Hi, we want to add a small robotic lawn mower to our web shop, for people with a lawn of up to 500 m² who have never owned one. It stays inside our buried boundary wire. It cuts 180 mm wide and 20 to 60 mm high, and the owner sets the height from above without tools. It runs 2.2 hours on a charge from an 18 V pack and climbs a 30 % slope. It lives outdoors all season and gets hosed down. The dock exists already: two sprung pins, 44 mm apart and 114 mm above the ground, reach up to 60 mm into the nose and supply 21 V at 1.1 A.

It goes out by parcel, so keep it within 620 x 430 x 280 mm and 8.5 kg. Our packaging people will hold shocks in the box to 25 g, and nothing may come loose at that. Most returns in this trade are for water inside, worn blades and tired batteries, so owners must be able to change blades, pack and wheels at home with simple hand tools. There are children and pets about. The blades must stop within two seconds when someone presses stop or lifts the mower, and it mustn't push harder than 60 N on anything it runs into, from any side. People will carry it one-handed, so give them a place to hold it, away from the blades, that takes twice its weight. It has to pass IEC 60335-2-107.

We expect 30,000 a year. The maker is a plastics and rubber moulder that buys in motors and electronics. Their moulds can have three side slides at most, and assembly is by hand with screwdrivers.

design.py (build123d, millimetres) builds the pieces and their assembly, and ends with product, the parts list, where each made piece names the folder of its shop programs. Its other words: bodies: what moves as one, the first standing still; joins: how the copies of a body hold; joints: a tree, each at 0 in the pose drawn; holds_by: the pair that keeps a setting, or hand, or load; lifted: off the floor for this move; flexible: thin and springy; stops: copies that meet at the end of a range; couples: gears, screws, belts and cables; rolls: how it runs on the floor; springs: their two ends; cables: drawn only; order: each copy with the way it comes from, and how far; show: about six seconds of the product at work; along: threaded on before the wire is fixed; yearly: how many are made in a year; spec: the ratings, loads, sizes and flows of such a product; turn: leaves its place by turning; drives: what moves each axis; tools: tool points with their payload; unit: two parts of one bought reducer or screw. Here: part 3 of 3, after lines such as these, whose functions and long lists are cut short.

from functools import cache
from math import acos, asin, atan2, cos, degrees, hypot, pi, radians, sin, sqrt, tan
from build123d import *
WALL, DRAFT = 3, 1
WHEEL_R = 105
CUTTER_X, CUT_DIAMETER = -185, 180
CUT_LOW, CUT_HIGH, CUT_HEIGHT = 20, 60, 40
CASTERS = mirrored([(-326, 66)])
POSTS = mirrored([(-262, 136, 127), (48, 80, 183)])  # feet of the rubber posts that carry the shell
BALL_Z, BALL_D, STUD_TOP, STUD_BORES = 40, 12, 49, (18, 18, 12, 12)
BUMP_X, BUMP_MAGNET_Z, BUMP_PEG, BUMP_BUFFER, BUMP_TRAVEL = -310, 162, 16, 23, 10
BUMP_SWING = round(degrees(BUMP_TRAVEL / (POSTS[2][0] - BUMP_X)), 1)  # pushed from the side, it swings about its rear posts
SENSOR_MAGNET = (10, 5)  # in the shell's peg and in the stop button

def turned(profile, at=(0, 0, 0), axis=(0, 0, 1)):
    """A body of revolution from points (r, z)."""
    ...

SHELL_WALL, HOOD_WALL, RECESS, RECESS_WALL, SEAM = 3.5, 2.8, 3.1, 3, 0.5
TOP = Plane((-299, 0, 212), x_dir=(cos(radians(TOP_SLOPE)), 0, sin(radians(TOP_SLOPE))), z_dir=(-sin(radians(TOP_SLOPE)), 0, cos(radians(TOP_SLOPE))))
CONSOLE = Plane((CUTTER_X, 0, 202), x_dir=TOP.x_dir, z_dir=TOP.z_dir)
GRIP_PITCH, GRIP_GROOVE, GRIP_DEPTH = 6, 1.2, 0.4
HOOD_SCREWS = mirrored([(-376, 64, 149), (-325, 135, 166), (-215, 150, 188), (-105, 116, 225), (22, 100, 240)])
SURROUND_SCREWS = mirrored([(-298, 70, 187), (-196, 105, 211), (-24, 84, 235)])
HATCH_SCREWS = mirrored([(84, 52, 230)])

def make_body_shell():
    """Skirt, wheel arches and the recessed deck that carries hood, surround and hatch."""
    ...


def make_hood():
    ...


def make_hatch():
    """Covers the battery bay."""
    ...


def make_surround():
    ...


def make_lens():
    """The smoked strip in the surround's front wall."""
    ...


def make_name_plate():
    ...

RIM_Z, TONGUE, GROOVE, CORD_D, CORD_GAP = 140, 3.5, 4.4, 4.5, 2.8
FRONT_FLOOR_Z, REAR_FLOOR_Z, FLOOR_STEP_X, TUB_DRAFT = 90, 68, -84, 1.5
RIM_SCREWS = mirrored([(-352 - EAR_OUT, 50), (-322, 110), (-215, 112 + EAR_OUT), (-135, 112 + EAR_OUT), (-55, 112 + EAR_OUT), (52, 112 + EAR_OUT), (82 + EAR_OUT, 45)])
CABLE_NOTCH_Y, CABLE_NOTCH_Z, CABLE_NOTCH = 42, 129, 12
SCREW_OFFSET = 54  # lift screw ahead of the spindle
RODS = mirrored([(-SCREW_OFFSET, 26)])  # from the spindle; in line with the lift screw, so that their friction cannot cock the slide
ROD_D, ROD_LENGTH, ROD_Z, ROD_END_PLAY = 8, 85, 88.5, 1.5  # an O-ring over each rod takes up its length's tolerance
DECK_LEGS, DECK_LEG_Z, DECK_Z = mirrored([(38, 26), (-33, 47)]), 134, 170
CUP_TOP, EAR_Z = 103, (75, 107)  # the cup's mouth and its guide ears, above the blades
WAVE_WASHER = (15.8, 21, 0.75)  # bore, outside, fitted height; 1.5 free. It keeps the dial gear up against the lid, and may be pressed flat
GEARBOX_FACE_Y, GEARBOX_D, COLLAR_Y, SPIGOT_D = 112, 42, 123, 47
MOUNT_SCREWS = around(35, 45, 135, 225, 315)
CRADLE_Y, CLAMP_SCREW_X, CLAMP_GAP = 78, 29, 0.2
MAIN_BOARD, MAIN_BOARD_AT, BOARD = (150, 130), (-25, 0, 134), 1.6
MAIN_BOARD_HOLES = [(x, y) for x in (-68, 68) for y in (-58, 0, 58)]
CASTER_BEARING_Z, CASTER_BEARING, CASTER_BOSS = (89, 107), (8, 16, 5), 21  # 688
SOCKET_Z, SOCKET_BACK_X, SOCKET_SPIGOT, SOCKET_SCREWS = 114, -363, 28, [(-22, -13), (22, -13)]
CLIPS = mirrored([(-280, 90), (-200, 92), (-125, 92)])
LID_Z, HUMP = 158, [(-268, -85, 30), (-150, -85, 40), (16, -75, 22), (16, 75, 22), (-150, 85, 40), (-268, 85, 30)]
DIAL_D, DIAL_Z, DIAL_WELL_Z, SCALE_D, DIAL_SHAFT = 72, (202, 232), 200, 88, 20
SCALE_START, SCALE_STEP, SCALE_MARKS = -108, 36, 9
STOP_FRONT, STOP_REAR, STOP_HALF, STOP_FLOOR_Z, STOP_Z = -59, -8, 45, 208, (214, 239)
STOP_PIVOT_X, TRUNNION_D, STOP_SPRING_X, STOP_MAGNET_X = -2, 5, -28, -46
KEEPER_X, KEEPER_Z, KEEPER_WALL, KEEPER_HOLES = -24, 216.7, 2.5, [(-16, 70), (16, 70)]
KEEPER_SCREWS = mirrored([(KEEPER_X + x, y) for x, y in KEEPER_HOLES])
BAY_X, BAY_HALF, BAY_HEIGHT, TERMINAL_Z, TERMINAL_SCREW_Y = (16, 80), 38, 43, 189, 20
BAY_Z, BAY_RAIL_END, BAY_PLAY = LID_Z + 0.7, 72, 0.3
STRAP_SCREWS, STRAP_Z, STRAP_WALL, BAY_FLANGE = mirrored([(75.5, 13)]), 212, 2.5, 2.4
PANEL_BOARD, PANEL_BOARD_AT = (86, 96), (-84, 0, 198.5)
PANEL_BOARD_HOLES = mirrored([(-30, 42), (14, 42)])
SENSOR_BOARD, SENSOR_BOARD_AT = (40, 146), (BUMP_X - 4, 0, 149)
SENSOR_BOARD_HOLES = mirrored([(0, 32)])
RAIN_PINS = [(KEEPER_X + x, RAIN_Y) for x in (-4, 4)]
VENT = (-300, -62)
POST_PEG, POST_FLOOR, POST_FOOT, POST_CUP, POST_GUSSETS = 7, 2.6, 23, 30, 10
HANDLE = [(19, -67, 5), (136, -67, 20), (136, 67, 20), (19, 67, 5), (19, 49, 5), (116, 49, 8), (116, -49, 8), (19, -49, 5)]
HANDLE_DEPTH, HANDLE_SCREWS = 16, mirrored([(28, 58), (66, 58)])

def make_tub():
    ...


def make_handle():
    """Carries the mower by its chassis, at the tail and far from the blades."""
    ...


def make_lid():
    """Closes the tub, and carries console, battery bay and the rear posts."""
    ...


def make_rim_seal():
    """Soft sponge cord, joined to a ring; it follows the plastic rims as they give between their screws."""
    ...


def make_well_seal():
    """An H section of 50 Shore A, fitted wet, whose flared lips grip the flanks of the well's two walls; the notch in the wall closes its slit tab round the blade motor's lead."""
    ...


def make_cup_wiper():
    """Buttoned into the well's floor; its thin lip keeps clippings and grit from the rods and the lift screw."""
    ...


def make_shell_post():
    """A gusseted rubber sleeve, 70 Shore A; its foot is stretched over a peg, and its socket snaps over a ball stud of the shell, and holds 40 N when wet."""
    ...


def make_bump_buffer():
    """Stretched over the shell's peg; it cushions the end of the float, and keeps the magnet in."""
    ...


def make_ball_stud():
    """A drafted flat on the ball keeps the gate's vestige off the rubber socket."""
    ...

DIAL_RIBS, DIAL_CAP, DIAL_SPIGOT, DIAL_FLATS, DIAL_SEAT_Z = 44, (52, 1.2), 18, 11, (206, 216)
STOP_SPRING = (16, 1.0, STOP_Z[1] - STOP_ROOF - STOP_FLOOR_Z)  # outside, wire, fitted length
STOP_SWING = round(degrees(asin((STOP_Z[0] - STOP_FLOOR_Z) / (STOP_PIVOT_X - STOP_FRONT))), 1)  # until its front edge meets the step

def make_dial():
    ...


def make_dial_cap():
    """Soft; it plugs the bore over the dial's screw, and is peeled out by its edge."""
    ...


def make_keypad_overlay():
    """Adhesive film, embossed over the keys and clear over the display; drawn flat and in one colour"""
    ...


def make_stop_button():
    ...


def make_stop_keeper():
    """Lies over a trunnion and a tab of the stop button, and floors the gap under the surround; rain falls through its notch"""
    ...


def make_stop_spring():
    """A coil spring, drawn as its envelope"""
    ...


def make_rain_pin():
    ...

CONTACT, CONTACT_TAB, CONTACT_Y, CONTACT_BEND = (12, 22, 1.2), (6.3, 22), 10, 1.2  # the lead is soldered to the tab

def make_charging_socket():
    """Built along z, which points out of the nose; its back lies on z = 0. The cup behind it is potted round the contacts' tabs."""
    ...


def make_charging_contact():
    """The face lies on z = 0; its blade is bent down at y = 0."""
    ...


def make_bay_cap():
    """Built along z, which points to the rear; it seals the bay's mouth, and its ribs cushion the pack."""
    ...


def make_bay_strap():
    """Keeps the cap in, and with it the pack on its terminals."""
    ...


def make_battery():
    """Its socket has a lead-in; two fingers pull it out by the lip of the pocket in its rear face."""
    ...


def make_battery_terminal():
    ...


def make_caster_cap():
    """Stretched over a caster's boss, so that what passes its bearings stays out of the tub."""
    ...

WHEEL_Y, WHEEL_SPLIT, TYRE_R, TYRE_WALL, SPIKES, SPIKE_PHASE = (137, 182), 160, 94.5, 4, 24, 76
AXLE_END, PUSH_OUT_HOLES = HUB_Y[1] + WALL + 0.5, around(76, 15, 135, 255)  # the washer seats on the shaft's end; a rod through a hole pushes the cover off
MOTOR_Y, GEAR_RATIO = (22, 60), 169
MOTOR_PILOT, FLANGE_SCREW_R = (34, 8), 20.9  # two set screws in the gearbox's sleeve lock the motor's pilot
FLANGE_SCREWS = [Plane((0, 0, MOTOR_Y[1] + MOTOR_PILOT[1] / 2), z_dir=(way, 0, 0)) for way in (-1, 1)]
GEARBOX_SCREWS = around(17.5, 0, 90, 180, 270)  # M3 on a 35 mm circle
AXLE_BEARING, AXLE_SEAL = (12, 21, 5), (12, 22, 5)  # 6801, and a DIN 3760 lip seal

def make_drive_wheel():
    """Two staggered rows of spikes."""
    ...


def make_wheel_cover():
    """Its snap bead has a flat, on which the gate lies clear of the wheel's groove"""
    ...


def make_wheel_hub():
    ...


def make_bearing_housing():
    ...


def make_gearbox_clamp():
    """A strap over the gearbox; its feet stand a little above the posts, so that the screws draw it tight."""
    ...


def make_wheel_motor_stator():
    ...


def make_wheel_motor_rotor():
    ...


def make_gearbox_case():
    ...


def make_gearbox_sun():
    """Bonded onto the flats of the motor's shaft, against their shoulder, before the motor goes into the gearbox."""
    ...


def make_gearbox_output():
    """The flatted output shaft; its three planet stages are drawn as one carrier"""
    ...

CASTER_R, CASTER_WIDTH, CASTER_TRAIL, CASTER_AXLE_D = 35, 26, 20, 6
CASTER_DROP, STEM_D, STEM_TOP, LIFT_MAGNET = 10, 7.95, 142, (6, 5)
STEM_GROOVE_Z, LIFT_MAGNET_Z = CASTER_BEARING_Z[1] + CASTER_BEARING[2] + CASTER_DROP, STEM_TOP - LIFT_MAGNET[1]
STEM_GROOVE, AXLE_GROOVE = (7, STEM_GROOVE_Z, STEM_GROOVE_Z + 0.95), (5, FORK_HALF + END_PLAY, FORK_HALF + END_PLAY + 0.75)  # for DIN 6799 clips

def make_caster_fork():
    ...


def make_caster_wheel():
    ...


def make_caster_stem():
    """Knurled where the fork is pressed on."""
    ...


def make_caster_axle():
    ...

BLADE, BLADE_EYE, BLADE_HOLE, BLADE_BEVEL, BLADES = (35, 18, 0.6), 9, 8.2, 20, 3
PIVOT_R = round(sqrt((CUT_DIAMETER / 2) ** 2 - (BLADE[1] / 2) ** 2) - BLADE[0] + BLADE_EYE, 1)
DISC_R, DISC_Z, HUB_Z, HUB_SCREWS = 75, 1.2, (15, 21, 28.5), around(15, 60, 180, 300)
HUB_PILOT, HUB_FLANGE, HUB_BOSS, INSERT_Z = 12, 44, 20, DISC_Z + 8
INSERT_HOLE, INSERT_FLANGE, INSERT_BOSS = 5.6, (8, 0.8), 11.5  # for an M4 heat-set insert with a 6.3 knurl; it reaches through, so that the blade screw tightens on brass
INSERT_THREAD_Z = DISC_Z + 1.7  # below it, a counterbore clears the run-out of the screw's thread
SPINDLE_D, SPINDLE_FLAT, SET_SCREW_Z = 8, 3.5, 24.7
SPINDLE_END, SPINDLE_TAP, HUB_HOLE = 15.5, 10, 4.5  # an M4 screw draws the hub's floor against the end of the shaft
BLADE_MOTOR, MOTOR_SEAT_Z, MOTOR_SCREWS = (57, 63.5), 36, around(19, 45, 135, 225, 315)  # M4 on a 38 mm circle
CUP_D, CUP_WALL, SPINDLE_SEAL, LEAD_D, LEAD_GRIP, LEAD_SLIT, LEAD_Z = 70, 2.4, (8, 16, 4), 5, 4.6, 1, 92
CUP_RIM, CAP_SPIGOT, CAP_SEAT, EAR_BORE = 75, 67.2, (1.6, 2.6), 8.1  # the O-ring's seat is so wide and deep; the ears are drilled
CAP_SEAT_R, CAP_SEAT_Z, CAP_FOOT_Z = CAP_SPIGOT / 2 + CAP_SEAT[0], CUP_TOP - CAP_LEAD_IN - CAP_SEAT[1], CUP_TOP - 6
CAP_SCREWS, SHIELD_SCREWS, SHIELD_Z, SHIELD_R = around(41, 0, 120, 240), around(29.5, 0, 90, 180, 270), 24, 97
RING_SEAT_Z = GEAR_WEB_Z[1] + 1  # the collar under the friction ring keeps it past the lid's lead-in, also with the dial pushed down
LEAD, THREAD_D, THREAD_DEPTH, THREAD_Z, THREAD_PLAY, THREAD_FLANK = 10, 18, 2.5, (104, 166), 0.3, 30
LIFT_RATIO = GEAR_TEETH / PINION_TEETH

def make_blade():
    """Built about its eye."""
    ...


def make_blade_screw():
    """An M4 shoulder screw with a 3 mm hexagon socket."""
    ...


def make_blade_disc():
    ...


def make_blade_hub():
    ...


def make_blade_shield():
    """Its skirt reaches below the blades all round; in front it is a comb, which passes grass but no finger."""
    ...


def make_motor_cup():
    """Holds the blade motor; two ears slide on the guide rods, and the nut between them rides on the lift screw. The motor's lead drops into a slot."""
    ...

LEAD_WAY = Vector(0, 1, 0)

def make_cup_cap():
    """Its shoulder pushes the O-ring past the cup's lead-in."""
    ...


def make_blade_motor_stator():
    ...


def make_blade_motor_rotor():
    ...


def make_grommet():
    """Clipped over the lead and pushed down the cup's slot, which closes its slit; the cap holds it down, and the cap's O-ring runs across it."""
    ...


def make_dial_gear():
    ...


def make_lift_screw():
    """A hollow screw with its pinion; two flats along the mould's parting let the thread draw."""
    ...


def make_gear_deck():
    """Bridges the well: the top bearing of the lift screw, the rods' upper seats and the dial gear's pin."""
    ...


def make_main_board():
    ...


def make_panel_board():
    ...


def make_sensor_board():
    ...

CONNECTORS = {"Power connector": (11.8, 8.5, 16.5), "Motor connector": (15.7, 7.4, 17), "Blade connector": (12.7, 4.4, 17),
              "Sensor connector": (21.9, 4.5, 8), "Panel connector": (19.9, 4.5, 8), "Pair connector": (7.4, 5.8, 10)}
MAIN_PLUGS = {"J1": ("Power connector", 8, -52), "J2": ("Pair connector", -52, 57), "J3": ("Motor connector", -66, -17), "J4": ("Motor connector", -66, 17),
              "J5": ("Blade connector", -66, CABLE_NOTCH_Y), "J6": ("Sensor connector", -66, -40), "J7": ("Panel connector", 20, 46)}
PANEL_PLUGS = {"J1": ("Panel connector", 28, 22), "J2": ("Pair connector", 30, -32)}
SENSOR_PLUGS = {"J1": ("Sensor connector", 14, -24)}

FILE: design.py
def make_connector(name):
    """Its row of pins runs along y."""
    length, width, height = CONNECTORS[name]
    with BuildPart() as connector:
        Box(width, length, 0.6 * height, align=(Align.CENTER, Align.CENTER, Align.MIN))
        Box(width - 1.2, length - 1.6, height, align=(Align.CENTER, Align.CENTER, Align.MIN))
        with Locations((width / 2, 0, 0.6 * height)):
            Box(1.6, 3, 0.4 * height)
    return connector.part


# ---------------------------------------------------------------- standard parts
def make_screw(d, length, head, height, tapping=False):
    """A pan-head screw with a cross recess: ISO 7045, or thread-forming."""
    point = [(0.1 * d, -length), (d / 2, 0.8 * d - length)] if tapping else [(0.38 * d, -length), (d / 2, 0.12 * d - length)]
    with BuildPart() as screw:
        add(turned([(0, -length), *point, (d / 2, 0), (head / 2, 0), (head / 2, 0.5 * height), (0.32 * head, height), (0, height)]))
        with BuildSketch(Plane.XY.offset(height)):
            Rectangle(head / 2, d / 5)
            Rectangle(d / 5, head / 2)
        extrude(amount=-0.55 * height, mode=Mode.SUBTRACT)
    return screw.part


def make_ring(bore, outside, width):
    """A washer, a disc magnet or a patch; the wave washer is drawn as its envelope"""
    with BuildPart() as ring:
        with BuildSketch():
            Circle(outside / 2)
            if bore:
                Circle(bore / 2, mode=Mode.SUBTRACT)
        extrude(amount=width)
    return ring.part


def make_insert():
    """Its knurl, which melts into the wall of the hole, is left off"""
    r, (flange, t) = INSERT_HOLE / 2, INSERT_FLANGE
    with BuildPart() as insert:
        add(turned([(2.1, DISC_Z), (r, DISC_Z), (r, INSERT_Z), (flange / 2, INSERT_Z), (flange / 2, INSERT_Z + t), (2, INSERT_Z + t), (2, INSERT_THREAD_Z), (2.1, INSERT_THREAD_Z)]))
    return insert.part


def make_bearing(bore, outside, width):
    """The inner and the outer ring of a sealed ball bearing; its row of balls is drawn as a bead in the outer ring"""
    parting, race = (bore + 0.32 * (outside - bore)) / 2, outside / 2 - 0.9
    balls = [(parting, 0.3 * width), (parting - 0.6, 0.4 * width), (parting - 0.6, 0.6 * width), (parting, 0.7 * width)]
    with BuildPart() as inner:
        add(turned([(bore / 2, 0), (parting, 0), *balls, (parting, width), (bore / 2, width)]))
    with BuildPart() as outer:
        add(turned([(parting + 0.02, 0.3), (race, 0.3), (race, 0), (outside / 2, 0), (outside / 2, width), (race, width), (race, width - 0.3), (parting + 0.02, width - 0.3), *((r + 0.02, z) for r, z in balls[::-1])]))
    return inner.part, outer.part


def make_lip_seal(bore, outside, width):
    with BuildPart() as seal:
        add(turned([(bore / 2 + 0.4, 0), (outside / 2 + 0.05, 0), (outside / 2 + 0.05, width), (outside / 2 - 1.2, width), (outside / 2 - 1.2, 1.2), (bore / 2 + 1.4, 1.2), (bore / 2 + 1, width - 0.6), (bore / 2 - 0.15, width - 0.6)]))
    return seal.part


def make_o_ring(bore, cord):
    with BuildPart() as ring:
        Torus((bore + cord) / 2, cord / 2)
    return ring.part


def make_e_clip(groove, outside, t):
    with BuildPart() as clip:
        with BuildSketch():
            Circle(outside / 2)
            Circle(groove / 2, mode=Mode.SUBTRACT)
            Rectangle(outside, 0.84 * groove, align=(Align.MIN, Align.CENTER), mode=Mode.SUBTRACT)
        extrude(amount=t)
    return clip.part


def make_guide_rod():
    with BuildPart() as rod:
        add(turned([(0, 0), (ROD_D / 2 - 0.8, 0), (ROD_D / 2, 0.8), (ROD_D / 2, ROD_LENGTH - 0.8), (ROD_D / 2 - 0.8, ROD_LENGTH), (0, ROD_LENGTH)]))
    return rod.part


def make_set_screw():
    with BuildPart() as screw:
        add(turned([(0, 0), (2, 0), (2, -5.5), (1.5, -6), (0, -6)]))
        with BuildSketch():
            RegularPolygon(1, 6, major_radius=False)
        extrude(amount=-2, mode=Mode.SUBTRACT)
    return screw.part


# ---------------------------------------------------------------- places
DOWN = Rot(180, 0, 0)
AXLES = [Plane((0, 0, WHEEL_R), x_dir=(-side, 0, 0), z_dir=(0, side, 0)).location for side in (-1, 1)]  # left, right
CUTTER = Pos(CUTTER_X, 0, CUT_HEIGHT)
PIVOTS = [CUTTER * Rot(0, 0, 360 * k / BLADES) * Pos(PIVOT_R, 0, 0) for k in range(BLADES)]
CASTER_HUBS = [Pos(x + CASTER_TRAIL, y, CASTER_R) * Rot(90, 0, 0) for x, y in CASTERS]
NOSE = Plane((SOCKET_BACK_X, 0, SOCKET_Z), x_dir=(0, -1, 0), z_dir=(-1, 0, 0)).location
KEEPERS = [Pos(KEEPER_X, 0, KEEPER_Z + KEEPER_WALL) * DOWN, Pos(KEEPER_X, 0, KEEPER_Z)]  # the left one is turned over
M3_SEAL, M4_SEAL, WHEEL_WASHER = (3.2, 7, 0.5), (4.3, 9, 0.8), (5.3, 20, 1.5)  # washers: bore, outside, thickness
PLUGS = [(name, Pos(at[0] + x, at[1] + y, at[2] + lift) * turn) for plugs, at, lift, turn in (
    (MAIN_PLUGS, MAIN_BOARD_AT, BOARD, Rot()), (PANEL_PLUGS, PANEL_BOARD_AT, 0, DOWN), (SENSOR_PLUGS, SENSOR_BOARD_AT, 0, DOWN)) for name, x, y in plugs.values()]


def plugged(name):
    connector = make_connector(name)
    return [place * connector for kind, place in PLUGS if kind == name]


if __name__ == "__main__":
    screw, small_screw = make_screw(3.9, 13, 7.4, 3.2, True), make_screw(2.9, 9.5, 5.5, 2.4, True)
    # All screws, clips and rods are of stainless steel; machine screws, set screws and blade screws have a locking patch.
    m3_screw, m4_screw, long_m4_screw, m5_screw = make_screw(3, 8, 5.6, 2.4), make_screw(4, 8, 8, 3.1), make_screw(4, 10, 8, 3.1), make_screw(5, 10, 9.5, 3.7)
    set_screw, keeper, caster_cap = make_set_screw(), make_stop_keeper(), make_caster_cap()
    axle_inner, axle_outer = make_bearing(*AXLE_BEARING)
    caster_inner, caster_outer = make_bearing(*CASTER_BEARING)
    wheel, cover, hub, housing, clamp = make_drive_wheel(), make_wheel_cover(), make_wheel_hub(), make_bearing_housing(), make_gearbox_clamp()
    stator, rotor, case, sun, output = make_wheel_motor_stator(), make_wheel_motor_rotor(), make_gearbox_case(), make_gearbox_sun(), make_gearbox_output()
    fork, caster_wheel, stem, caster_axle = make_caster_fork(), make_caster_wheel(), make_caster_stem(), make_caster_axle()
    blade, blade_screw, insert, rod = make_blade(), make_blade_screw(), make_insert(), make_guide_rod()
    shell_post, stud, rain_pin, contact = make_shell_post(), make_ball_stud(), make_rain_pin(), make_charging_contact()
    assembly = Compound(children=[
        Pos() * make_tub(),  # Tub-1
        Pos() * make_lid(),  # Lid-1
        Pos() * make_handle(),  # Handle-1
        *[Pos(x, y, REAR_FLOOR_Z - WALL) * DOWN * screw for x, y in HANDLE_SCREWS],  # Handle screw
        Pos(CUTTER_X, 0, 0) * make_cup_wiper(),  # Cup wiper-1
        Pos(0, 0, RIM_Z + TONGUE + CORD_GAP / 2) * make_rim_seal(),  # Rim seal-1
        Pos(0, 0, RIM_Z) * make_well_seal(),  # Well seal-1
        *[Pos(x, y, RIM_Z + WALL) * screw for x, y in RIM_SCREWS],  # Rim screw
        Pos(*VENT, LID_Z) * make_ring(0, 19, 0.3),  # Vent-1
        *[Pos(x, y, STOP_FLOOR_Z) * rain_pin for x, y in RAIN_PINS],  # Rain electrode
        CONSOLE.location * make_keypad_overlay(),  # Keypad overlay-1
        Pos() * make_body_shell(),  # Body shell-1
        Pos() * make_hood(),  # Hood-1
        Pos() * make_surround(),  # Surround-1
        Pos() * make_lens(),  # Lens-1
        TOP.location * Pos(0, 0, -GRIP_DEPTH) * make_name_plate(),  # Name plate-1
        Pos() * make_hatch(),  # Hatch-1
        *[Pos(x, y, z - RECESS_WALL) * DOWN * small_screw for x, y, z in HOOD_SCREWS],  # Hood screw
        *[Pos(x, y, z - RECESS_WALL) * DOWN * small_screw for x, y, z in SURROUND_SCREWS],  # Surround screw
        *[Pos(x, y, z + RECESS_WALL) * small_screw for x, y, z in HATCH_SCREWS],  # Hatch screw
        Pos(BUMP_X, 0, BUMP_MAGNET_Z) * make_ring(0, *SENSOR_MAGNET),  # Bump magnet-1
        Pos(BUMP_X, 0, BUMP_MAGNET_Z) * make_bump_buffer(),  # Bump buffer-1
        *[Pos(x, y, z + BALL_Z) * stud for x, y, z in POSTS],  # Ball stud
        *[Pos(x, y, z + STUD_TOP - 3) * DOWN * small_screw for x, y, z in POSTS],  # Stud screw
        *[Pos(x, y, z) * shell_post for x, y, z in POSTS],  # Shell post
        *[Pos(x, y, z + POST_FLOOR) * make_ring(4.3, 9, 0.8) for x, y, z in POSTS],  # Post washer
        *[Pos(x, y, z + POST_FLOOR + 0.8) * screw for x, y, z in POSTS],  # Post screw
        *[axle * wheel for axle in AXLES],  # Drive wheel
        *[axle * cover for axle in AXLES],  # Wheel cover
        *[axle * hub for axle in AXLES],  # Wheel hub
        *[axle * Pos(0, 0, AXLE_END) * make_ring(*WHEEL_WASHER) for axle in AXLES],  # Wheel washer
        *[axle * Pos(0, 0, AXLE_END + WHEEL_WASHER[2]) * m5_screw for axle in AXLES],  # Wheel screw
        *[axle * stator for axle in AXLES],  # Wheel motor stator
        *[axle * rotor for axle in AXLES],  # Wheel motor rotor
        *[axle * case for axle in AXLES],  # Gearbox case
        *[axle * sun for axle in AXLES],  # Gearbox sun
        *[axle * output for axle in AXLES],  # Gearbox output
        *[axle * way.location * Pos(0, 0, FLANGE_SCREW_R) * set_screw for axle in AXLES for way in FLANGE_SCREWS],  # Flange screw
        *[axle * housing for axle in AXLES],  # Bearing housing
        *[axle * Pos(0, 0, GEARBOX_FACE_Y + WALL) * axle_inner for axle in AXLES],  # Axle bearing inner
        *[axle * Pos(0, 0, GEARBOX_FACE_Y + WALL) * axle_outer for axle in AXLES],  # Axle bearing outer
        *[axle * Pos(0, 0, GEARBOX_FACE_Y + WALL + AXLE_BEARING[2]) * make_lip_seal(*AXLE_SEAL) for axle in AXLES],  # Axle seal
        *[axle * Pos(0, 0, COLLAR_Y - 1.4) * make_o_ring(SPIGOT_D - 0.4, 2) for axle in AXLES],  # Housing O-ring
        *[axle * Pos(x, y, GEARBOX_FACE_Y + WALL) * make_ring(*M3_SEAL) for axle in AXLES for x, y in GEARBOX_SCREWS],  # Gearbox sealing washer
        *[axle * Pos(x, y, GEARBOX_FACE_Y + WALL + M3_SEAL[2]) * m3_screw for axle in AXLES for x, y in GEARBOX_SCREWS],  # Gearbox screw
        *[axle * Pos(x, y, COLLAR_Y + WALL) * screw for axle in AXLES for x, y in MOUNT_SCREWS],  # Housing screw
        *[Pos(0, y, WHEEL_R) * clamp for y in (-CRADLE_Y, CRADLE_Y)],  # Gearbox clamp
        *[Pos(x, y, WHEEL_R + CLAMP_GAP + WALL) * screw for y in (-CRADLE_Y, CRADLE_Y) for x in (-CLAMP_SCREW_X, CLAMP_SCREW_X)],  # Clamp screw
        *[Pos(x, y, 0) * fork for x, y in CASTERS],  # Caster fork
        *[Pos(x, y, 0) * stem for x, y in CASTERS],  # Caster stem
        *[Pos(x, y, LIFT_MAGNET_Z) * make_ring(0, *LIFT_MAGNET) for x, y in CASTERS],  # Lift magnet
        *[place * caster_wheel for place in CASTER_HUBS],  # Caster wheel
        *[place * caster_axle for place in CASTER_HUBS],  # Caster axle
        *[place * Pos(0, 0, AXLE_GROOVE[1] + 0.02) * make_e_clip(5, 11, 0.7) for place in CASTER_HUBS],  # Axle clip
        *[Pos(x, y, STEM_GROOVE_Z + 0.02) * make_e_clip(7, 14, 0.9) for x, y in CASTERS],  # Stem clip
        *[Pos(x, y, z) * caster_inner for x, y in CASTERS for z in CASTER_BEARING_Z],  # Caster bearing inner
        *[Pos(x, y, z) * caster_outer for x, y in CASTERS for z in CASTER_BEARING_Z],  # Caster bearing outer
        *[Pos(x, y, CASTER_BEARING_Z[1] + CASTER_BEARING[2]) * caster_cap for x, y in CASTERS],  # Caster cap
        CUTTER * make_motor_cup(),  # Motor cup-1
        CUTTER * make_cup_cap(),  # Cup cap-1
        CUTTER * Pos(0, 0, CAP_SEAT_Z + CAP_SEAT[1] / 2) * make_o_ring(CAP_SPIGOT - 0.2, 2),  # Cap O-ring-1
        *[CUTTER * Pos(x, y, CUP_TOP + 2.5) * small_screw for x, y in CAP_SCREWS],  # Cap screw
        CUTTER * make_grommet(),  # Grommet-1
        CUTTER * make_blade_motor_stator(),  # Blade motor stator-1
        CUTTER * make_blade_motor_rotor(),  # Blade motor rotor-1
        CUTTER * Pos(0, 0, MOTOR_SEAT_Z) * DOWN * make_lip_seal(*SPINDLE_SEAL),  # Spindle seal-1
        *[CUTTER * Pos(x, y, MOTOR_SEAT_Z - WALL) * DOWN * make_ring(*M4_SEAL) for x, y in MOTOR_SCREWS],  # Motor sealing washer
        *[CUTTER * Pos(x, y, MOTOR_SEAT_Z - WALL - M4_SEAL[2]) * DOWN * long_m4_screw for x, y in MOTOR_SCREWS],  # Motor screw

        CUTTER * make_blade_shield(),  # Blade shield-1
        *[CUTTER * Pos(x, y, SHIELD_Z - 2.5) * DOWN * small_screw for x, y in SHIELD_SCREWS],  # Shield screw
        CUTTER * make_blade_hub(),  # Blade hub-1
        CUTTER * Pos(0, 0, HUB_Z[0] - 2.5) * DOWN * long_m4_screw,  # Hub screw-1
        CUTTER * Plane((0, 0, SET_SCREW_Z), z_dir=(1, 1, 0)).location * Pos(0, 0, SPINDLE_FLAT + 6) * set_screw,  # Set screw-1
        CUTTER * make_blade_disc(),  # Blade disc-1
        *[CUTTER * Pos(x, y, HUB_Z[0] - WALL) * DOWN * m4_screw for x, y in HUB_SCREWS],  # Disc screw
        *[place * insert for place in PIVOTS],  # Disc insert
        *[place * blade for place in PIVOTS],  # Blade
        *[place * blade_screw for place in PIVOTS],  # Blade screw
        *[Pos(CUTTER_X + x, y, ROD_Z) * rod for x, y in RODS],  # Guide rod
        *[Pos(CUTTER_X + x, y, ROD_Z + ROD_LENGTH + ROD_END_PLAY / 2) * make_o_ring(4, 2) for x, y in RODS],  # Rod cushion
        Pos(CUTTER_X, 0, DECK_Z + WALL) * make_ring(*WAVE_WASHER),  # Wave washer-1
        Pos(CUTTER_X, 0, 0) * make_gear_deck(),  # Gear deck-1
        *[Pos(CUTTER_X + x, y, DECK_LEG_Z + WALL) * screw for x, y in DECK_LEGS],  # Deck screw
        Pos(CUTTER_X - SCREW_OFFSET, 0, 0) * make_lift_screw(),  # Lift screw-1
        Pos(CUTTER_X, 0, 0) * make_dial_gear(),  # Dial gear-1
        Pos(CUTTER_X, 0, RING_SEAT_Z + 1.4) * make_o_ring(DIAL_SHAFT - 0.3, 2),  # Friction ring-1
        Pos(CUTTER_X, 0, 0) * make_dial(),  # Dial-1
        Pos(CUTTER_X, 0, DIAL_SEAT_Z[1] + WALL) * screw,  # Dial screw-1
        Pos(CUTTER_X, 0, DIAL_Z[1] - DIAL_CAP[1]) * make_dial_cap(),  # Dial cap-1
        Pos() * make_stop_button(),  # Stop button-1
        Pos(STOP_MAGNET_X, 0, STOP_Z[0]) * make_ring(0, *SENSOR_MAGNET),  # Stop magnet-1
        Pos(STOP_SPRING_X, 0, STOP_FLOOR_Z) * make_stop_spring(),  # Stop spring-1
        *[place * keeper for place in KEEPERS],  # Stop keeper
        *[Pos(x, y, KEEPER_Z + KEEPER_WALL) * small_screw for x, y in KEEPER_SCREWS],  # Keeper screw
        NOSE * make_charging_socket(),  # Charging socket-1
        *[NOSE * Rot(0, 0, turn) * Pos(0, -CONTACT_Y, WALL) * contact for turn in (-90, 90)],  # Charging contact
        NOSE * Pos(0, 0, -1.4) * make_o_ring(SOCKET_SPIGOT - 0.4, 2),  # Socket O-ring-1
        *[NOSE * Pos(y, z, WALL) * small_screw for y, z in SOCKET_SCREWS],  # Socket screw
        Pos(BAY_X[0] + 2, 0, BAY_Z) * make_battery(),  # Battery-1
        Pos(BAY_X[0] + 2, 0, TERMINAL_Z) * make_battery_terminal(),  # Battery terminal-1
        *[Pos(BAY_X[0] + 4.5, y, TERMINAL_Z) * Rot(0, 90, 0) * small_screw for y in (-TERMINAL_SCREW_Y, TERMINAL_SCREW_Y)],  # Terminal screw
        Plane((BAY_X[1], 0, BAY_Z + BAY_HEIGHT / 2), x_dir=(0, 1, 0), z_dir=(1, 0, 0)).location * make_bay_cap(),  # Bay cap-1
        Pos() * make_bay_strap(),  # Bay strap-1
        *[Pos(x, y, STRAP_Z + STRAP_WALL) * small_screw for x, y in STRAP_SCREWS],  # Strap screw
        Pos(*MAIN_BOARD_AT) * make_main_board(),  # Main board-1
        Pos(*PANEL_BOARD_AT) * make_panel_board(),  # Panel board-1
        Pos(*SENSOR_BOARD_AT) * make_sensor_board(),  # Sensor board-1
        *[Pos(*MAIN_BOARD_AT) * Pos(x, y, BOARD) * small_screw for x, y in MAIN_BOARD_HOLES],  # Main board screw
        *[Pos(*PANEL_BOARD_AT) * Pos(x, y, 0) * DOWN * small_screw for x, y in PANEL_BOARD_HOLES],  # Panel board screw
        *[Pos(*SENSOR_BOARD_AT) * Pos(x, y, 0) * DOWN * small_screw for x, y in SENSOR_BOARD_HOLES],  # Sensor board screw
        *plugged("Power connector"),  # Power connector
        *plugged("Motor connector"),  # Motor connector
        *plugged("Blade connector"),  # Blade connector
        *plugged("Sensor connector"),  # Sensor connector
        *plugged("Panel connector"),  # Panel connector
        *plugged("Pair connector"),  # Pair connector
    ])


def copies(name, last, first=1):
    return [f"{name}-{k}" for k in range(first, last + 1)]


def made(folder, material, finish):
    return {"folder": folder, "material": material, "finish": finish}


def bought(name, material, finish, grams, **more):
    return {"bought": name, "material": material, "finish": finish, "grams": grams, **more}


def tapped(d, pitch, places, mouth, end):
    return [{"male": False, "d": d, "pitch": pitch, "from": [x, y, mouth], "to": [x, y, end]} for x, y in places]


def put(names, way=None, travel=30, **more):
    """One step of the assembly."""
    return {"put": [names] if isinstance(names, str) else names, **({"from": list(way), "travel": travel} if way else {}), **more}


RED, GREY, BLACK = "#e23c4c plastic", "#3b3c3f plastic", "#232426 plastic"
ABOVE, BELOW, FRONT, REAR = (0, 0, 1), (0, 0, -1), (-1, 0, 0), (1, 0, 0)
BOW = 13  # bend radius of the leads
SIDES = [(1, "left", -1), (2, "right", 1)]
WHEEL_MOTOR = "brushless motor 42 mm 18 V 20 W 6000 rpm 0.025 N m with Hall sensors"
GEARBOX = "planetary gearbox 42 mm 169:1 three-stage 4.5 N m"
BLADE_DRIVE = "brushless motor 57 mm 18 V 4 A 48 W 3290 rpm"
SWIVEL_BEARING = "sealed ball bearing 688-2RS 8x16x5"
SPINDLE_AT = [CUTTER_X, 0, CUT_HEIGHT]
LIFT_SCREW_AT = [CUTTER_X - SCREW_OFFSET, 0, THREAD_Z[0]]
DIAL_RANGE = [SCALE_STEP * (height - CUT_HEIGHT) / 5 for height in (CUT_LOW, CUT_HIGH)]
PLUG_COPIES = [f"{name}-{[kind for kind, _ in PLUGS[:k + 1]].count(name)}" for k, (name, _) in enumerate(PLUGS)]
PLUG_BOARDS = ["Main board-1"] * len(MAIN_PLUGS) + ["Panel board-1"] * len(PANEL_PLUGS) + ["Sensor board-1"] * len(SENSOR_PLUGS)


def plugs_of(board_name):
    return [plug for plug, on in zip(PLUG_COPIES, PLUG_BOARDS) if on == board_name]


def plug_end(k):
    """Where a lead leaves the k-th plug."""
    name, place = PLUGS[k]
    return list((place * Pos(0, 0, CONNECTORS[name][2])).position)


def lead(d, finish, *stations):
    """A cable in the chassis through (point, direction), or (point, direction, body)."""
    return {"d": d, "finish": finish, "through": [[body[0] if body else "chassis", list(point), list(way)] for point, way, *body in stations]}


def over_edge(k):
    """A lead rises ahead of the main board and bows down into the k-th plug."""
    x, y, z = plug_end(k)
    return [((x - 2 * BOW, y, z), ABOVE), ((x - BOW, y, z + BOW), REAR), ((x, y, z), BELOW)]


def in_forks(side, offset=0.0):
    return [((x, y + offset, FRONT_FLOOR_Z + 13), REAR) for x, y in CLIPS if y * side > 0]


def drive_steps(k, side):
    out = (0, side, 0)
    return [{"group": f"wheel drive {k}", "steps": [
        put([f"Gearbox case-{k}", f"Gearbox output-{k}"]), put(f"Bearing housing-{k}", out, 60),
        put(copies("Gearbox sealing washer", 4 * k, 4 * k - 3), out), put(copies("Gearbox screw", 4 * k, 4 * k - 3), out),
        # The bearing is drawn on by its inner ring and the shaft's thread; the seal follows over a fitting sleeve.
        put([f"Axle bearing outer-{k}", f"Axle bearing inner-{k}"], out, 60), put(f"Axle seal-{k}", out, 60),
        {"group": f"wheel motor {k}", "steps": [put([f"Wheel motor stator-{k}", f"Wheel motor rotor-{k}"]), put(f"Gearbox sun-{k}", out)]}, put(f"@wheel motor {k}", (0, -side, 0)),
        *(put(f"Flange screw-{2 * k - 1 + i}", (AXLES[k - 1] * way.location).z_axis.direction, 10) for i, way in enumerate(FLANGE_SCREWS)),
        put(f"Housing O-ring-{k}", (0, -side, 0), 110)]},
        put(f"@wheel drive {k}", out, 125), put(copies("Housing screw", 4 * k, 4 * k - 3), out)]


def caster_steps(k):
    return [put([f"Caster bearing outer-{2 * k - 1}", f"Caster bearing inner-{2 * k - 1}"], BELOW), put([f"Caster bearing outer-{2 * k}", f"Caster bearing inner-{2 * k}"], ABOVE, 50),
            {"group": f"caster {k}", "steps": [put(f"Caster fork-{k}"), put(f"Caster stem-{k}", ABOVE), put(f"Lift magnet-{k}", ABOVE), put(f"Caster wheel-{k}", BELOW, 70),
                                               put(f"Caster axle-{k}", (0, 1, 0), 50), put(f"Axle clip-{k}", FRONT, 15)]},
            put(f"@caster {k}", BELOW, 80), put(f"Stem clip-{k}", path=[[-9, 0, 0], [0, 0, 50]]), put(f"Caster cap-{k}", ABOVE, 50)]


def wheel_steps(k, side):
    return [put(f"{name}-{k}", (0, side, 0), 50) for name in ("Wheel hub", "Drive wheel", "Wheel washer", "Wheel screw", "Wheel cover")]


product = {
    "name": "Robotic lawn mower",
    "yearly": 30000,
    "pieces": {
        "Tub": made("tub", "ABS", BLACK), "Lid": made("lid", "ASA", "#2f3033 plastic"),
        "Body shell": made("body_shell", "ASA", GREY), "Hood": made("hood", "ASA", RED), "Surround": made("surround", "ASA", GREY),
        "Lens": made("lens", "PC", "#55575b plastic"), "Name plate": made("name_plate", "PC", "black plastic"), "Hatch": made("hatch", "ASA", GREY),
        "Well seal": made("well_seal", "silicone", "white rubber"), "Shell post": made("shell_post", "rubber EPDM", "black rubber"),
        "Ball stud": made("ball_stud", "acetal (POM)", "white plastic"), "Bump buffer": made("bump_buffer", "rubber EPDM", "black rubber"),
        "Handle": made("handle", "PA6-GF30", BLACK), "Cup wiper": made("cup_wiper", "rubber EPDM", "black rubber"), "Grommet": made("grommet", "rubber EPDM", "black rubber"),
        "Dial": made("dial", "ASA", RED), "Dial cap": made("dial_cap", "TPE", RED), "Keypad overlay": {**made("keypad_overlay", "PET", "#1c1e20 plastic"), "flexible": True},
        "Stop button": made("stop_button", "ASA", RED), "Stop spring": made("stop_spring", "stainless steel 304", "stainless steel"),
        "Stop keeper": made("stop_keeper", "PA6-GF30", BLACK), "Rain electrode": made("rain_pin", "stainless steel 304", "stainless steel"),
        "Charging socket": made("charging_socket", "PC-ABS V0", BLACK), "Charging contact": made("charging_contact", "brass C260", "nickel"),
        "Bay cap": made("bay_cap", "rubber EPDM", "black rubber"), "Bay strap": made("bay_strap", "PA6-GF30", BLACK),
        "Drive wheel": made("drive_wheel", "PP", "#2c2d2f plastic"), "Wheel cover": made("wheel_cover", "PP", "#2c2d2f plastic"),
        "Wheel hub": made("wheel_hub", "sintered stainless steel", "stainless steel"),
        "Bearing housing": made("bearing_housing", "PA6-GF30", BLACK), "Gearbox clamp": made("gearbox_clamp", "PA6-GF30", BLACK),
        "Caster fork": made("caster_fork", "PA6-GF30", BLACK), "Caster wheel": made("caster_wheel", "PA6", BLACK),
        "Caster stem": made("caster_stem", "stainless steel 304", "stainless steel"), "Caster axle": made("caster_axle", "stainless steel 304", "stainless steel"),
        "Motor cup": made("motor_cup", "PA6-GF30", BLACK), "Cup cap": made("cup_cap", "PA6-GF30", BLACK), "Blade shield": made("blade_shield", "PP", BLACK),
        "Blade hub": made("blade_hub", "aluminium 6061-T6", "aluminium"), "Blade disc": made("blade_disc", "PA6-GF30", BLACK),
        "Blade": made("blade", "stainless steel 420", "stainless steel"), "Blade screw": made("blade_screw", "stainless steel 304", "stainless steel"),
        "Gear deck": made("gear_deck", "PA6-GF30", BLACK), "Lift screw": made("lift_screw", "acetal (POM)", "white plastic"), "Dial gear": made("dial_gear", "PA6-GF30", BLACK),
        "Main board": made("main_board", "FR4", "green plastic"), "Panel board": made("panel_board", "FR4", "green plastic"), "Sensor board": made("sensor_board", "FR4", "green plastic"),
        "Wheel motor stator": bought(WHEEL_MOTOR, "steel", "zinc steel", 170), "Wheel motor rotor": bought(WHEEL_MOTOR, "steel", "steel", 40),
        "Gearbox case": bought(GEARBOX, "steel", "blackened steel", 190, threads=tapped(3, 0.5, GEARBOX_SCREWS, GEARBOX_FACE_Y, GEARBOX_FACE_Y - 8) + [
            {"male": False, "d": 4, "pitch": 0.7, "from": list(way.offset(GEARBOX_D / 2).origin), "to": list(way.offset(MOTOR_PILOT[0] / 2).origin)} for way in FLANGE_SCREWS]),
        "Gearbox output": bought(GEARBOX, "steel", "steel", 150, threads=tapped(5, 0.8, [(0, 0)], AXLE_END, AXLE_END - 14)),
        "Gearbox sun": bought(GEARBOX, "steel", "steel", 3),
        "Blade motor stator": bought(BLADE_DRIVE, "steel", "zinc steel", 480, threads=tapped(4, 0.7, MOTOR_SCREWS, MOTOR_SEAT_Z, MOTOR_SEAT_Z + 8)),
        "Blade motor rotor": bought(BLADE_DRIVE, "steel", "steel", 160, threads=tapped(4, 0.7, [(0, 0)], SPINDLE_END, SPINDLE_END + SPINDLE_TAP)),
        "Battery": bought("lithium-ion pack 18 V 2.5 Ah, five cells, with protection board and thermistor", "ABS", "#2458a8 plastic", 380),
        "Battery terminal": bought("battery terminal block, 3 blades, 15 A", "PA6", "black plastic", 8),
        "Power connector": bought("JST VH header and plug, 3 ways, 10 A", "PA6", "white plastic", 2),
        "Motor connector": bought("Micro-Fit 3.0 header and plug, 8 ways, 5 A", "PA6", "white plastic", 3),
        "Blade connector": bought("Micro-Fit 3.0 header and plug, 3 ways, 8.5 A", "PA6", "white plastic", 2),
        "Sensor connector": bought("JST PH header and plug, 10 ways, 2 A", "PA6", "white plastic", 1),
        "Panel connector": bought("JST PH header and plug, 9 ways, 2 A", "PA6", "white plastic", 1),
        "Pair connector": bought("JST XH header and plug, 2 ways, 3 A", "PA6", "white plastic", 1),
        "Caster bearing inner": bought(SWIVEL_BEARING, "bearing steel 100Cr6", "steel", 1.2), "Caster bearing outer": bought(SWIVEL_BEARING, "bearing steel 100Cr6", "steel", 2.8),
        "Rim seal": bought("closed-cell silicone sponge cord 4.5 mm, soft, joined to a ring", "foam", "white rubber", 7),
        "Vent": bought("adhesive acoustic membrane vent 19 mm, IP67", "PET", "white plastic", 0.1),
        "Caster cap": bought("round end cap for 21 mm, 40 long", "rubber EPDM", "black rubber", 5),
        "Disc insert": bought("flanged heat-set threaded bush M4 x 8, counterbored, knurl 6.3 for a 5.6 hole", "brass C360", "brass", 1.2, threads=tapped(4, 0.7, [(0, 0)], INSERT_THREAD_Z, INSERT_Z + INSERT_FLANGE[1])),
        "Axle seal": bought("lip seal DIN 3760 12x22x5", "rubber NBR", "black rubber", 3), "Spindle seal": bought("lip seal DIN 3760 8x16x4", "rubber NBR", "black rubber", 2),
        "Wave washer": bought("wave spring washer 15.8 x 21 x 0.15, 1.5 high, three waves, for a 22 mm bearing", "stainless spring steel 301", "stainless steel", 0.2),
        "Wheel washer": bought("mudguard washer 5.3 x 20 x 1.5", "stainless steel 304", "stainless steel", 3.4),
        **{name: {"bought": size} for size, names in {
            "TAPPING 3.9x13": ["Rim screw", "Post screw", "Housing screw", "Clamp screw", "Deck screw", "Dial screw", "Handle screw"],
            "TAPPING 2.9x9.5": ["Hood screw", "Surround screw", "Hatch screw", "Stud screw", "Cap screw", "Shield screw", "Socket screw", "Keeper screw", "Terminal screw", "Strap screw",
                                "Main board screw", "Panel board screw", "Sensor board screw"],
            "ISO7045 M3x8": ["Gearbox screw"], "ISO7045 M4x8": ["Disc screw"], "ISO7045 M4x10": ["Motor screw", "Hub screw"], "ISO7045 M5x10": ["Wheel screw"], "ISO4026 M4x6": ["Set screw", "Flange screw"],
            "ISO7089 M4": ["Post washer"], "NYLON M3": ["Gearbox sealing washer"], "NYLON M4": ["Motor sealing washer"], "ISO2338 8x85": ["Guide rod"],
            "DIN6799 5": ["Axle clip"], "DIN6799 7": ["Stem clip"], "MAGNET 10x5": ["Bump magnet", "Stop magnet"], "MAGNET 6x5": ["Lift magnet"],
            "BEARING 6801": ["Axle bearing inner", "Axle bearing outer"],
            "ORING 46.6x2": ["Housing O-ring"], "ORING 67x2": ["Cap O-ring"], "ORING 19.7x2": ["Friction ring"], "ORING 27.6x2": ["Socket O-ring"], "ORING 4x2": ["Rod cushion"],
        }.items() for name in names}},
    "bodies": {
        "chassis": ["Tub-1"],
        "shell": ["Body shell-1", "Hood-1", "Surround-1", "Lens-1", "Name plate-1", "Hatch-1", "Bump magnet-1", "Bump buffer-1", *copies("Hood screw", len(HOOD_SCREWS)),
                  *copies("Surround screw", len(SURROUND_SCREWS)), *copies("Hatch screw", 2), *copies("Ball stud", 4), *copies("Stud screw", 4)],
        **{f"{side} wheel": [f"{name}-{k}" for name in ("Drive wheel", "Wheel cover", "Wheel hub", "Wheel washer", "Wheel screw", "Gearbox output", "Axle bearing inner")] for k, side, _ in SIDES},
        **{f"{side} rotor": [f"Wheel motor rotor-{k}", f"Gearbox sun-{k}"] for k, side, _ in SIDES},
        **{f"{side} races": copies("Caster bearing inner", 2 * k, 2 * k - 1) for k, side, _ in SIDES},
        **{f"{side} fork": [f"{name}-{k}" for name in ("Caster fork", "Caster stem", "Caster axle", "Axle clip", "Stem clip", "Lift magnet")] for k, side, _ in SIDES},
        **{f"{side} caster wheel": [f"Caster wheel-{k}"] for k, side, _ in SIDES},
        "dial": ["Dial gear-1", "Dial-1", "Dial screw-1", "Dial cap-1"],
        "lift screw": ["Lift screw-1"],
        "cutter": ["Motor cup-1", "Cup cap-1", "Cap O-ring-1", "Grommet-1", "Blade motor stator-1", "Spindle seal-1", "Blade shield-1", *copies("Cap screw", 3),
                   *copies("Motor sealing washer", 4), *copies("Motor screw", 4), *copies("Shield screw", 4)],
        "spindle": ["Blade motor rotor-1", "Blade hub-1", "Hub screw-1", "Set screw-1", "Blade disc-1", *copies("Disc screw", 3), *copies("Disc insert", BLADES), *copies("Blade screw", BLADES)],
        **{f"blade {k}": [f"Blade-{k}"] for k in range(1, BLADES + 1)},
        "stop button": ["Stop button-1", "Stop magnet-1"]},
    "joins": [
        ["Lens-1", "Surround-1", "glue"], ["Name plate-1", "Surround-1", "glue"], ["Keypad overlay-1", "Lid-1", "glue"], ["Dial cap-1", "Dial-1", "press"],
        ["Bump magnet-1", "Body shell-1", "glue"], ["Stop magnet-1", "Stop button-1", "glue"], ["Vent-1", "Lid-1", "glue"],
        ["Bay cap-1", "Lid-1", "press"], ["Spindle seal-1", "Motor cup-1", "press"], ["Bump buffer-1", "Body shell-1", "press"], ["Cup wiper-1", "Tub-1", "press"],
        *[[f"Shell post-{k}", seat, "press"] for k, seat in enumerate(("Tub-1", "Tub-1", "Lid-1", "Lid-1"), 1)],
        *[[f"Disc insert-{k}", "Blade disc-1", "press"] for k in range(1, BLADES + 1)],  # knurled, and melted in with a hot tip
        *[[f"Blade screw-{k}", f"Disc insert-{k}", "glue"] for k in range(1, BLADES + 1)],  # the patch of thread-locking adhesive
        *[[f"Caster bearing outer-{k}", "Tub-1", "glue"] for k in range(1, 5)],
        *[[f"{a}-{k}", b.format(k), how] for k in (1, 2) for a, b, how in (
            ("Wheel cover", "Drive wheel-{}", "snap"), ("Axle bearing outer", "Bearing housing-{}", "glue"), ("Axle seal", "Bearing housing-{}", "press"),
            ("Axle bearing inner", "Gearbox output-{}", "press"), ("Gearbox sun", "Wheel motor rotor-{}", "glue"), ("Caster stem", "Caster fork-{}", "press"), ("Lift magnet", "Caster stem-{}", "glue"),
            ("Rain electrode", "Lid-1", "glue"), ("Charging contact", "Charging socket-1", "glue"), ("Caster cap", "Tub-1", "press"))],
        *[[plug, on, "solder"] for plug, on in zip(PLUG_COPIES, PLUG_BOARDS)]],  # only the header is soldered; its plug pulls out, and is drawn in one with it
    "joints": [
        *[{"name": f"{side} wheel", "type": "hinge", "on": "chassis", "moves": f"{side} wheel", "at": [0, way * WHEEL_SPLIT, WHEEL_R], "axis": [0, -1, 0]} for _, side, way in SIDES],
        *[{"name": f"{side} rotor", "type": "hinge", "on": "chassis", "moves": f"{side} rotor", "at": [0, way * MOTOR_Y[1], WHEEL_R], "axis": [0, -1, 0]} for _, side, way in SIDES],
        *[{"name": f"{side} swivel", "type": "hinge", "on": "chassis", "moves": f"{side} races", "at": [*CASTERS[k - 1], CASTER_BEARING_Z[0]], "axis": [0, 0, 1]} for k, side, _ in SIDES],
        # The mower's weight keeps each stem up against its lower bearing.
        *[{"name": f"{side} drop", "type": "slide", "on": f"{side} races", "moves": f"{side} fork", "at": [*CASTERS[k - 1], CASTER_BEARING_Z[0]], "axis": [0, 0, -1], "range": [0, CASTER_DROP],
           "holds_by": "load", "lifted": True} for k, side, _ in SIDES],
        *[{"name": f"{side} caster", "type": "hinge", "on": f"{side} fork", "moves": f"{side} caster wheel", "at": list(CASTER_HUBS[k - 1].position), "axis": [0, -1, 0]} for k, side, _ in SIDES],
        {"name": "dial", "type": "hinge", "on": "chassis", "moves": "dial", "at": [CUTTER_X, 0, DIAL_WELL_Z], "axis": [0, 0, 1], "range": DIAL_RANGE, "holds_by": ["Friction ring-1", "Dial gear-1"]},
        {"name": "lift screw", "type": "hinge", "on": "chassis", "moves": "lift screw", "at": LIFT_SCREW_AT, "axis": [0, 0, 1]},
        {"name": "cutter", "type": "slide", "on": "chassis", "moves": "cutter", "at": SPINDLE_AT, "axis": [0, 0, 1], "range": [CUT_LOW - CUT_HEIGHT, CUT_HIGH - CUT_HEIGHT]},
        {"name": "spindle", "type": "hinge", "on": "cutter", "moves": "spindle", "at": SPINDLE_AT, "axis": [0, 0, 1]},
        # The blades swing freely on their screws' shoulders, and only centrifugal force holds them out
        *[{"name": f"blade {k}", "type": "hinge", "on": "spindle", "moves": f"blade {k}", "at": list(place.position), "axis": [0, 0, 1], "holds_by": "load"} for k, place in enumerate(PIVOTS, 1)],
        {"name": "stop", "type": "hinge", "on": "chassis", "moves": "stop button", "at": [STOP_PIVOT_X, 0, STOP_Z[0]], "axis": [0, -1, 0], "range": [0, STOP_SWING]},
        # The shell has no slideway: it floats every way on four rubber posts, which lean over, 5 N/mm in all, and bring it back. Only its way lengthwise and its nose's swing are listed
        # At 0.33 m/s the chassis brings 0.31 J. The posts take 0.25 J in 10 mm, and the wheels, braked from 4 mm on, 0.15 J; the buffer takes harder knocks.
        {"name": "bump", "type": "turn-slide", "on": "chassis", "moves": "shell", "at": [POSTS[2][0], 0, BUMP_MAGNET_Z], "axis": [1, 0, 0], "about": [0, 0, 1],
         "range": {"slide": [-BUMP_TRAVEL, BUMP_TRAVEL], "turn": [-BUMP_SWING, BUMP_SWING]}}],
    "stops": [{"joint": "cutter", "at": CUT_LOW - CUT_HEIGHT, "between": ["Motor cup-1", "Tub-1"]}, {"joint": "cutter", "at": CUT_HIGH - CUT_HEIGHT, "between": ["Motor cup-1", "Gear deck-1"]},
              {"joint": "stop", "at": 0, "between": ["Stop button-1", "Stop keeper-1"]}, {"joint": "stop", "at": STOP_SWING, "between": ["Stop button-1", "Lid-1"]},
              *[{"joint": f"{side} drop", "at": at, "between": [f"{name}-{k}", f"Caster bearing inner-{ring}"]} for k, side, _ in SIDES for at, name, ring in ((0, "Caster stem", 2 * k - 1), (CASTER_DROP, "Stem clip", 2 * k))],
              *[{"joint": "bump.slide", "at": side * BUMP_TRAVEL, "between": ["Bump buffer-1", "Lid-1"]} for side in (-1, 1)]],
    "couples": [{"follows": "lift screw", "drive": "dial", "ratio": -LIFT_RATIO, "between": ["Lift screw-1", "Dial gear-1"]},
                {"follows": "cutter", "drive": "lift screw", "ratio": -LEAD / 360, "between": ["Motor cup-1", "Lift screw-1"]},
                *[{"follows": f"{side} rotor", "drive": f"{side} wheel", "ratio": GEAR_RATIO, "between": [f"Gearbox sun-{k}", f"Gearbox output-{k}"], "unit": True} for k, side, _ in SIDES]],
    # Wheels: 0.025 N m x 169 x 0.65 = 2.7 N m at 35 rpm; the gearbox bears 4.5. Blade: 0.043 N m/A at 3.3 A, and at 8 A when it starts.
    "drives": [*[{"joint": f"{side} wheel", "by": [f"Wheel motor stator-{k}", f"Wheel motor rotor-{k}"], "rated": 2.5, "peak": 4.5, "speed": 182, "brake": False} for k, side, _ in SIDES],
               {"joint": "spindle", "by": ["Blade motor stator-1", "Blade motor rotor-1"], "rated": 0.14, "peak": 0.34, "speed": 18600, "brake": False}],
    "tools": [{"on": "Blade disc-1", "at": SPINDLE_AT, "payload_kg": 0}],
    "rolls": {"along": [-1, 0, 0], "wheels": [*[[f"{side} wheel", f"Drive wheel-{k}"] for k, side, _ in SIDES], *[[f"{side} caster", f"Caster wheel-{k}"] for k, side, _ in SIDES]]},
    "springs": [{"copy": "Stop spring-1", "from": ["chassis", [STOP_SPRING_X, 0, STOP_FLOOR_Z]], "to": ["stop button", [STOP_SPRING_X, 0, STOP_FLOOR_Z + STOP_SPRING[2]]]}],
    # Rails: battery 18 V (15 to 21 V), 1.2 A while mowing and 10 A peak, through a 10 A fuse on the main board; 5 V 0.6 A by a step-down converter,
    #   and 3.3 V from it on the main board (0.3 A), the panel board (0.1 A) and the sensor board (0.02 A). The power key or the dock starts the converter, and the processor holds its MOSFET on;
    #   switched off, the mower draws a few microamperes and no motor can start.
    # Dock: 21 V 1.1 A to the two nose contacts, then fuse, blocking diode, charge MOSFET and shunt. The processor charges only from 0 to 45 C, and ends at 0.15 A.
    # Battery: plus, minus and thermistor, 3 x 1.0 mm2, to J1. Charging contacts: 2 x 0.5 mm2 to J2.
    # Wheel motors: a MOSFET bridge each, 1.3 A and 2 A peak; phases 3 x 0.35 mm2, Hall sensors 5 x 0.14 mm2, to J3 and J4. They brake by shorted phases.
    # Blade motor: sensorless, a 40 V MOSFET bridge for 4 A, limited to 8 A (it starts while the wheels stand); 3 x 0.5 mm2, highly flexible, to J5. It brakes likewise.
    # Sensor board, 10 x 0.14 mm2 to J6: two boundary coils; three linear Hall sensors round the shell's magnet (a bump, and from which side); a Hall switch over each caster's
    #   magnet (lift: no field, or a broken lead, stops the blades). Tilt: on the main board.
    # Keys, display, rain electrodes (2 x 0.14 mm2) and the stop button's two linear Hall sensors: panel board, 9 x 0.14 mm2 to J7.
    # One stop sensor goes to the processor. The other, through a window comparator, opens the MOSFET that feeds all three bridges at half the button's stroke,
    #   as does a lost magnet or a broken lead; a flip-flop keeps it open until the mower is started anew.
    # The leads of the lid lie in loops, so that it lifts 60 mm for their plugs to be pulled.
    "cables": [
        lead(4, "red rubber", ((BAY_X[0] - 8, 0, TERMINAL_Z), FRONT), ((-48, -4, 167), FRONT), ((-72, -28, 165), (0, -1, 0)), ((-48, -52, 166), REAR), ((-33, -52, 167), REAR), (plug_end(0), BELOW)),
        *[lead(4, "black rubber", ((-10, side * MOTOR_Y[0], WHEEL_R), (0, -side, 0)), ((-24, side * 8, WHEEL_R), FRONT), ((-92, side * 17, 118), (-1, 0, 0.3)), *over_edge(k + 1)) for k, _, side in SIDES],
        lead(LEAD_D, "black rubber", *[(Vector(CUTTER_X, 0, CUT_HEIGHT + LEAD_Z) + LEAD_WAY * r, LEAD_WAY, "cutter") for r in (BLADE_MOTOR[0] / 2, CUP_RIM / 2 + 3)],
             ((CUTTER_X + 16, 57, CABLE_NOTCH_Z + 1), REAR), *[((CUTTER_X + x, CABLE_NOTCH_Y, CABLE_NOTCH_Z), REAR) for x in (47, 55)],
             *[((x, CABLE_NOTCH_Y, z), way) for x, z, way in ((-115, 144, ABOVE), (-121, 164, ABOVE), (-106, 179, REAR), (-91, 164, BELOW))], (plug_end(4), BELOW)),
        lead(4, "grey rubber", (plug_end(9), BELOW), ((-287, -24, 124), REAR), ((-272, -39, 121), (0, -1, -0.1)), ((-287, -54, 116), (-1, -0.3, -0.2)), ((-302, -72, 110), (0, -1, -0.2)),
             *in_forks(-1), ((-110, -74, 108), (0, 1, 0.3)), ((-115, -48, 124), (-0.1, 0.7, 0.8)), *over_edge(5)),
        *[lead(2, colour, ((SOCKET_BACK_X - WALL + CONTACT_TAB[1], side * (CONTACT_Y - CONTACT[2] / 2), SOCKET_Z), REAR), ((-308 - side * 1.2, 36, 113), (0, 1, -0.1)), ((-302 - side * 1.2, 72, 108), (0.35, 1, -0.1)), *in_forks(1, side),
               ((-108, 78 + side * 1.2, 138), ABOVE), ((-92, 66 + side * 1.2, 153), (1, -0.6, 0)), (Vector(plug_end(1)) + (0, side * 1.2, 0), BELOW)) for side, colour in ((-1, "black rubber"), (1, "red rubber"))],
        lead(4, "grey rubber", (plug_end(6), ABOVE), ((-22, 50, 161), (-1, 0.25, 0)), ((-66, 58, 165), FRONT), ((-84, 40, 168), (0, -1, 0.1)), ((-70, 22, 174), (1, -0.2, 0.2)), (plug_end(7), ABOVE)),
        *[lead(1.4, "white rubber", ((x, y, STOP_FLOOR_Z - 14), BELOW), (((x - 54) / 2, -43 + side * 1.2, 175), (-54 - x, 23, 0)), (Vector(plug_end(8)) + (0, side * 1.2, 0), ABOVE)) for (x, y), side in zip(RAIN_PINS, (-1, 1))]],
    # Each lead is threaded and plugged in as its piece goes in, those of the lid before it is closed; leads have no step here
    "order": [
        put("Tub-1"), *caster_steps(1), *caster_steps(2), put(copies("Guide rod", 2), ABOVE, 60), put("Cup wiper-1", ABOVE, 100),
        {"group": "cutter", "steps": [
            put("Motor cup-1"), put("Spindle seal-1", ABOVE, 80), put(["Blade motor stator-1", "Blade motor rotor-1"], ABOVE, 100), put("Grommet-1", ABOVE),
            put(copies("Motor sealing washer", 4), BELOW), put(copies("Motor screw", 4), BELOW), put("Blade hub-1", BELOW), put("Hub screw-1", BELOW), put("Set screw-1", (1, 1, 0), 40),
            {"group": "cap", "steps": [put("Cup cap-1"), put("Cap O-ring-1", BELOW, 10)]}, put("@cap", ABOVE), put(copies("Cap screw", 3), ABOVE)]},
        put("@cutter", ABOVE, 130), {"group": "deck", "steps": [put("Gear deck-1"), put(copies("Rod cushion", 2), BELOW, 50)]}, put("@deck", ABOVE, 50), put(copies("Deck screw", 4), ABOVE, 60),
        put("Lift screw-1", ABOVE, 90, lead=LEAD, at=LIFT_SCREW_AT), put("Wave washer-1", ABOVE), put("Dial gear-1", ABOVE), put("Friction ring-1", ABOVE, 40),
        *drive_steps(1, -1), *drive_steps(2, 1), put(copies("Gearbox clamp", 2), ABOVE, 50), put(copies("Clamp screw", 4), ABOVE, 60),
        {"group": "socket", "steps": [put("Charging socket-1"), put(copies("Charging contact", 2), FRONT, 60), put("Socket O-ring-1", REAR)]},
        put("@socket", FRONT), put(copies("Socket screw", 2), FRONT, 50),
        {"group": "main board", "steps": [put("Main board-1"), put(plugs_of("Main board-1"), ABOVE)]},
        put("@main board", ABOVE), put(copies("Main board screw", len(MAIN_BOARD_HOLES)), ABOVE), put("Well seal-1", ABOVE, 100),
        {"group": "lid", "steps": [
            put("Lid-1"), put("Rim seal-1", BELOW), put(["Vent-1", *copies("Rain electrode", 2)], ABOVE),
            put("Battery terminal-1", REAR, 90), put(copies("Terminal screw", 2), REAR, 90), put("Stop spring-1", ABOVE),
            {"group": "button", "steps": [put("Stop button-1"), put("Stop magnet-1", BELOW)]}, put("@button", ABOVE, 40), put(copies("Stop keeper", 2), ABOVE), put(copies("Keeper screw", 4), ABOVE),
            {"group": "panel board", "steps": [put("Panel board-1"), put(plugs_of("Panel board-1"), BELOW)]}, put("@panel board", BELOW, 80), put(copies("Panel board screw", 4), BELOW, 80),
            {"group": "sensor board", "steps": [put("Sensor board-1"), put(plugs_of("Sensor board-1"), BELOW)]}, put("@sensor board", BELOW), put(copies("Sensor board screw", 2), BELOW),
            put("Keypad overlay-1", CONSOLE.z_dir)]},
        put("@lid", ABOVE, 100), put(copies("Rim screw", len(RIM_SCREWS)), ABOVE),
        put("Handle-1", BELOW), put(copies("Handle screw", len(HANDLE_SCREWS)), BELOW), put("Blade shield-1", BELOW), put(copies("Shield screw", 4), BELOW),
        {"group": "disc", "steps": [put("Blade disc-1"), put(copies("Disc insert", BLADES), ABOVE), put(copies("Blade", BLADES), BELOW), put(copies("Blade screw", BLADES), BELOW)]},
        put("@disc", BELOW), put(copies("Disc screw", 3), BELOW), *wheel_steps(1, -1), *wheel_steps(2, 1),
        put(copies("Shell post", 4), ABOVE), put(copies("Post washer", 4), ABOVE, 40), put(copies("Post screw", 4), ABOVE, 50),
        {"group": "shell", "steps": [
            put("Body shell-1"), put("Bump magnet-1", BELOW, 130), put("Bump buffer-1", BELOW, 130), put(copies("Ball stud", 4), BELOW, 190), put(copies("Stud screw", 4), BELOW, 200),
            {"group": "surround", "steps": [put("Surround-1"), put("Lens-1", FRONT), put("Name plate-1", TOP.z_dir)]},
            put("@surround", ABOVE, 80), put(copies("Surround screw", len(SURROUND_SCREWS)), BELOW, 200), put("Hood-1", ABOVE, 150), put(copies("Hood screw", len(HOOD_SCREWS)), BELOW, 210)]},
        put("@shell", ABOVE, 200), put("Dial-1", ABOVE, 60), put("Dial screw-1", ABOVE), put("Dial cap-1", ABOVE),
        put("Battery-1", REAR, 120), put("Bay cap-1", REAR, 60), put("Bay strap-1", ABOVE, 80), put(copies("Strap screw", 2), ABOVE, 60),
        put("Hatch-1", ABOVE, 120), put(copies("Hatch screw", 2), ABOVE)],
    "show": [{"move": {"dial": DIAL_RANGE[1]}, "seconds": 0.8}, {"move": {"dial": DIAL_RANGE[0] / 2}, "seconds": 1},
             {"move": {"roll": 450, "spindle": -3600}, "seconds": 2, "steady": True}, {"move": {"bump.slide": BUMP_TRAVEL, "spindle": -3960}, "seconds": 0.3, "steady": True},
             {"move": {"bump.slide": 0, "roll": 250, "left swivel": 180, "right swivel": -180, "spindle": -5760}, "seconds": 1.2, "steady": True},
             {"move": {"stop": STOP_SWING, "spindle": -6120}, "seconds": 0.4}, {"move": {"stop": 0}, "seconds": 0.3}],
    "spec": {"grams": 7400, "size": [560, 385, 250], "volts": 18, "watts": 20, "run_hours": 2.2,
             "work": [{"drive": "dial", "by": "hand", "out": "cutter", "travel": CUT_HIGH - CUT_LOW, "newtons": 10}],
             "loads": [{"joint": f"{side} wheel", "newton_metres": 4.5} for _, side, _ in SIDES] + [
                 {"on": "Handle-1", "newtons": 150, "way": list(REAR), "at": [HANDLE[5][0], 0, REAR_FLOOR_Z - HANDLE_DEPTH / 2]}]}}  # twice the mower's weight
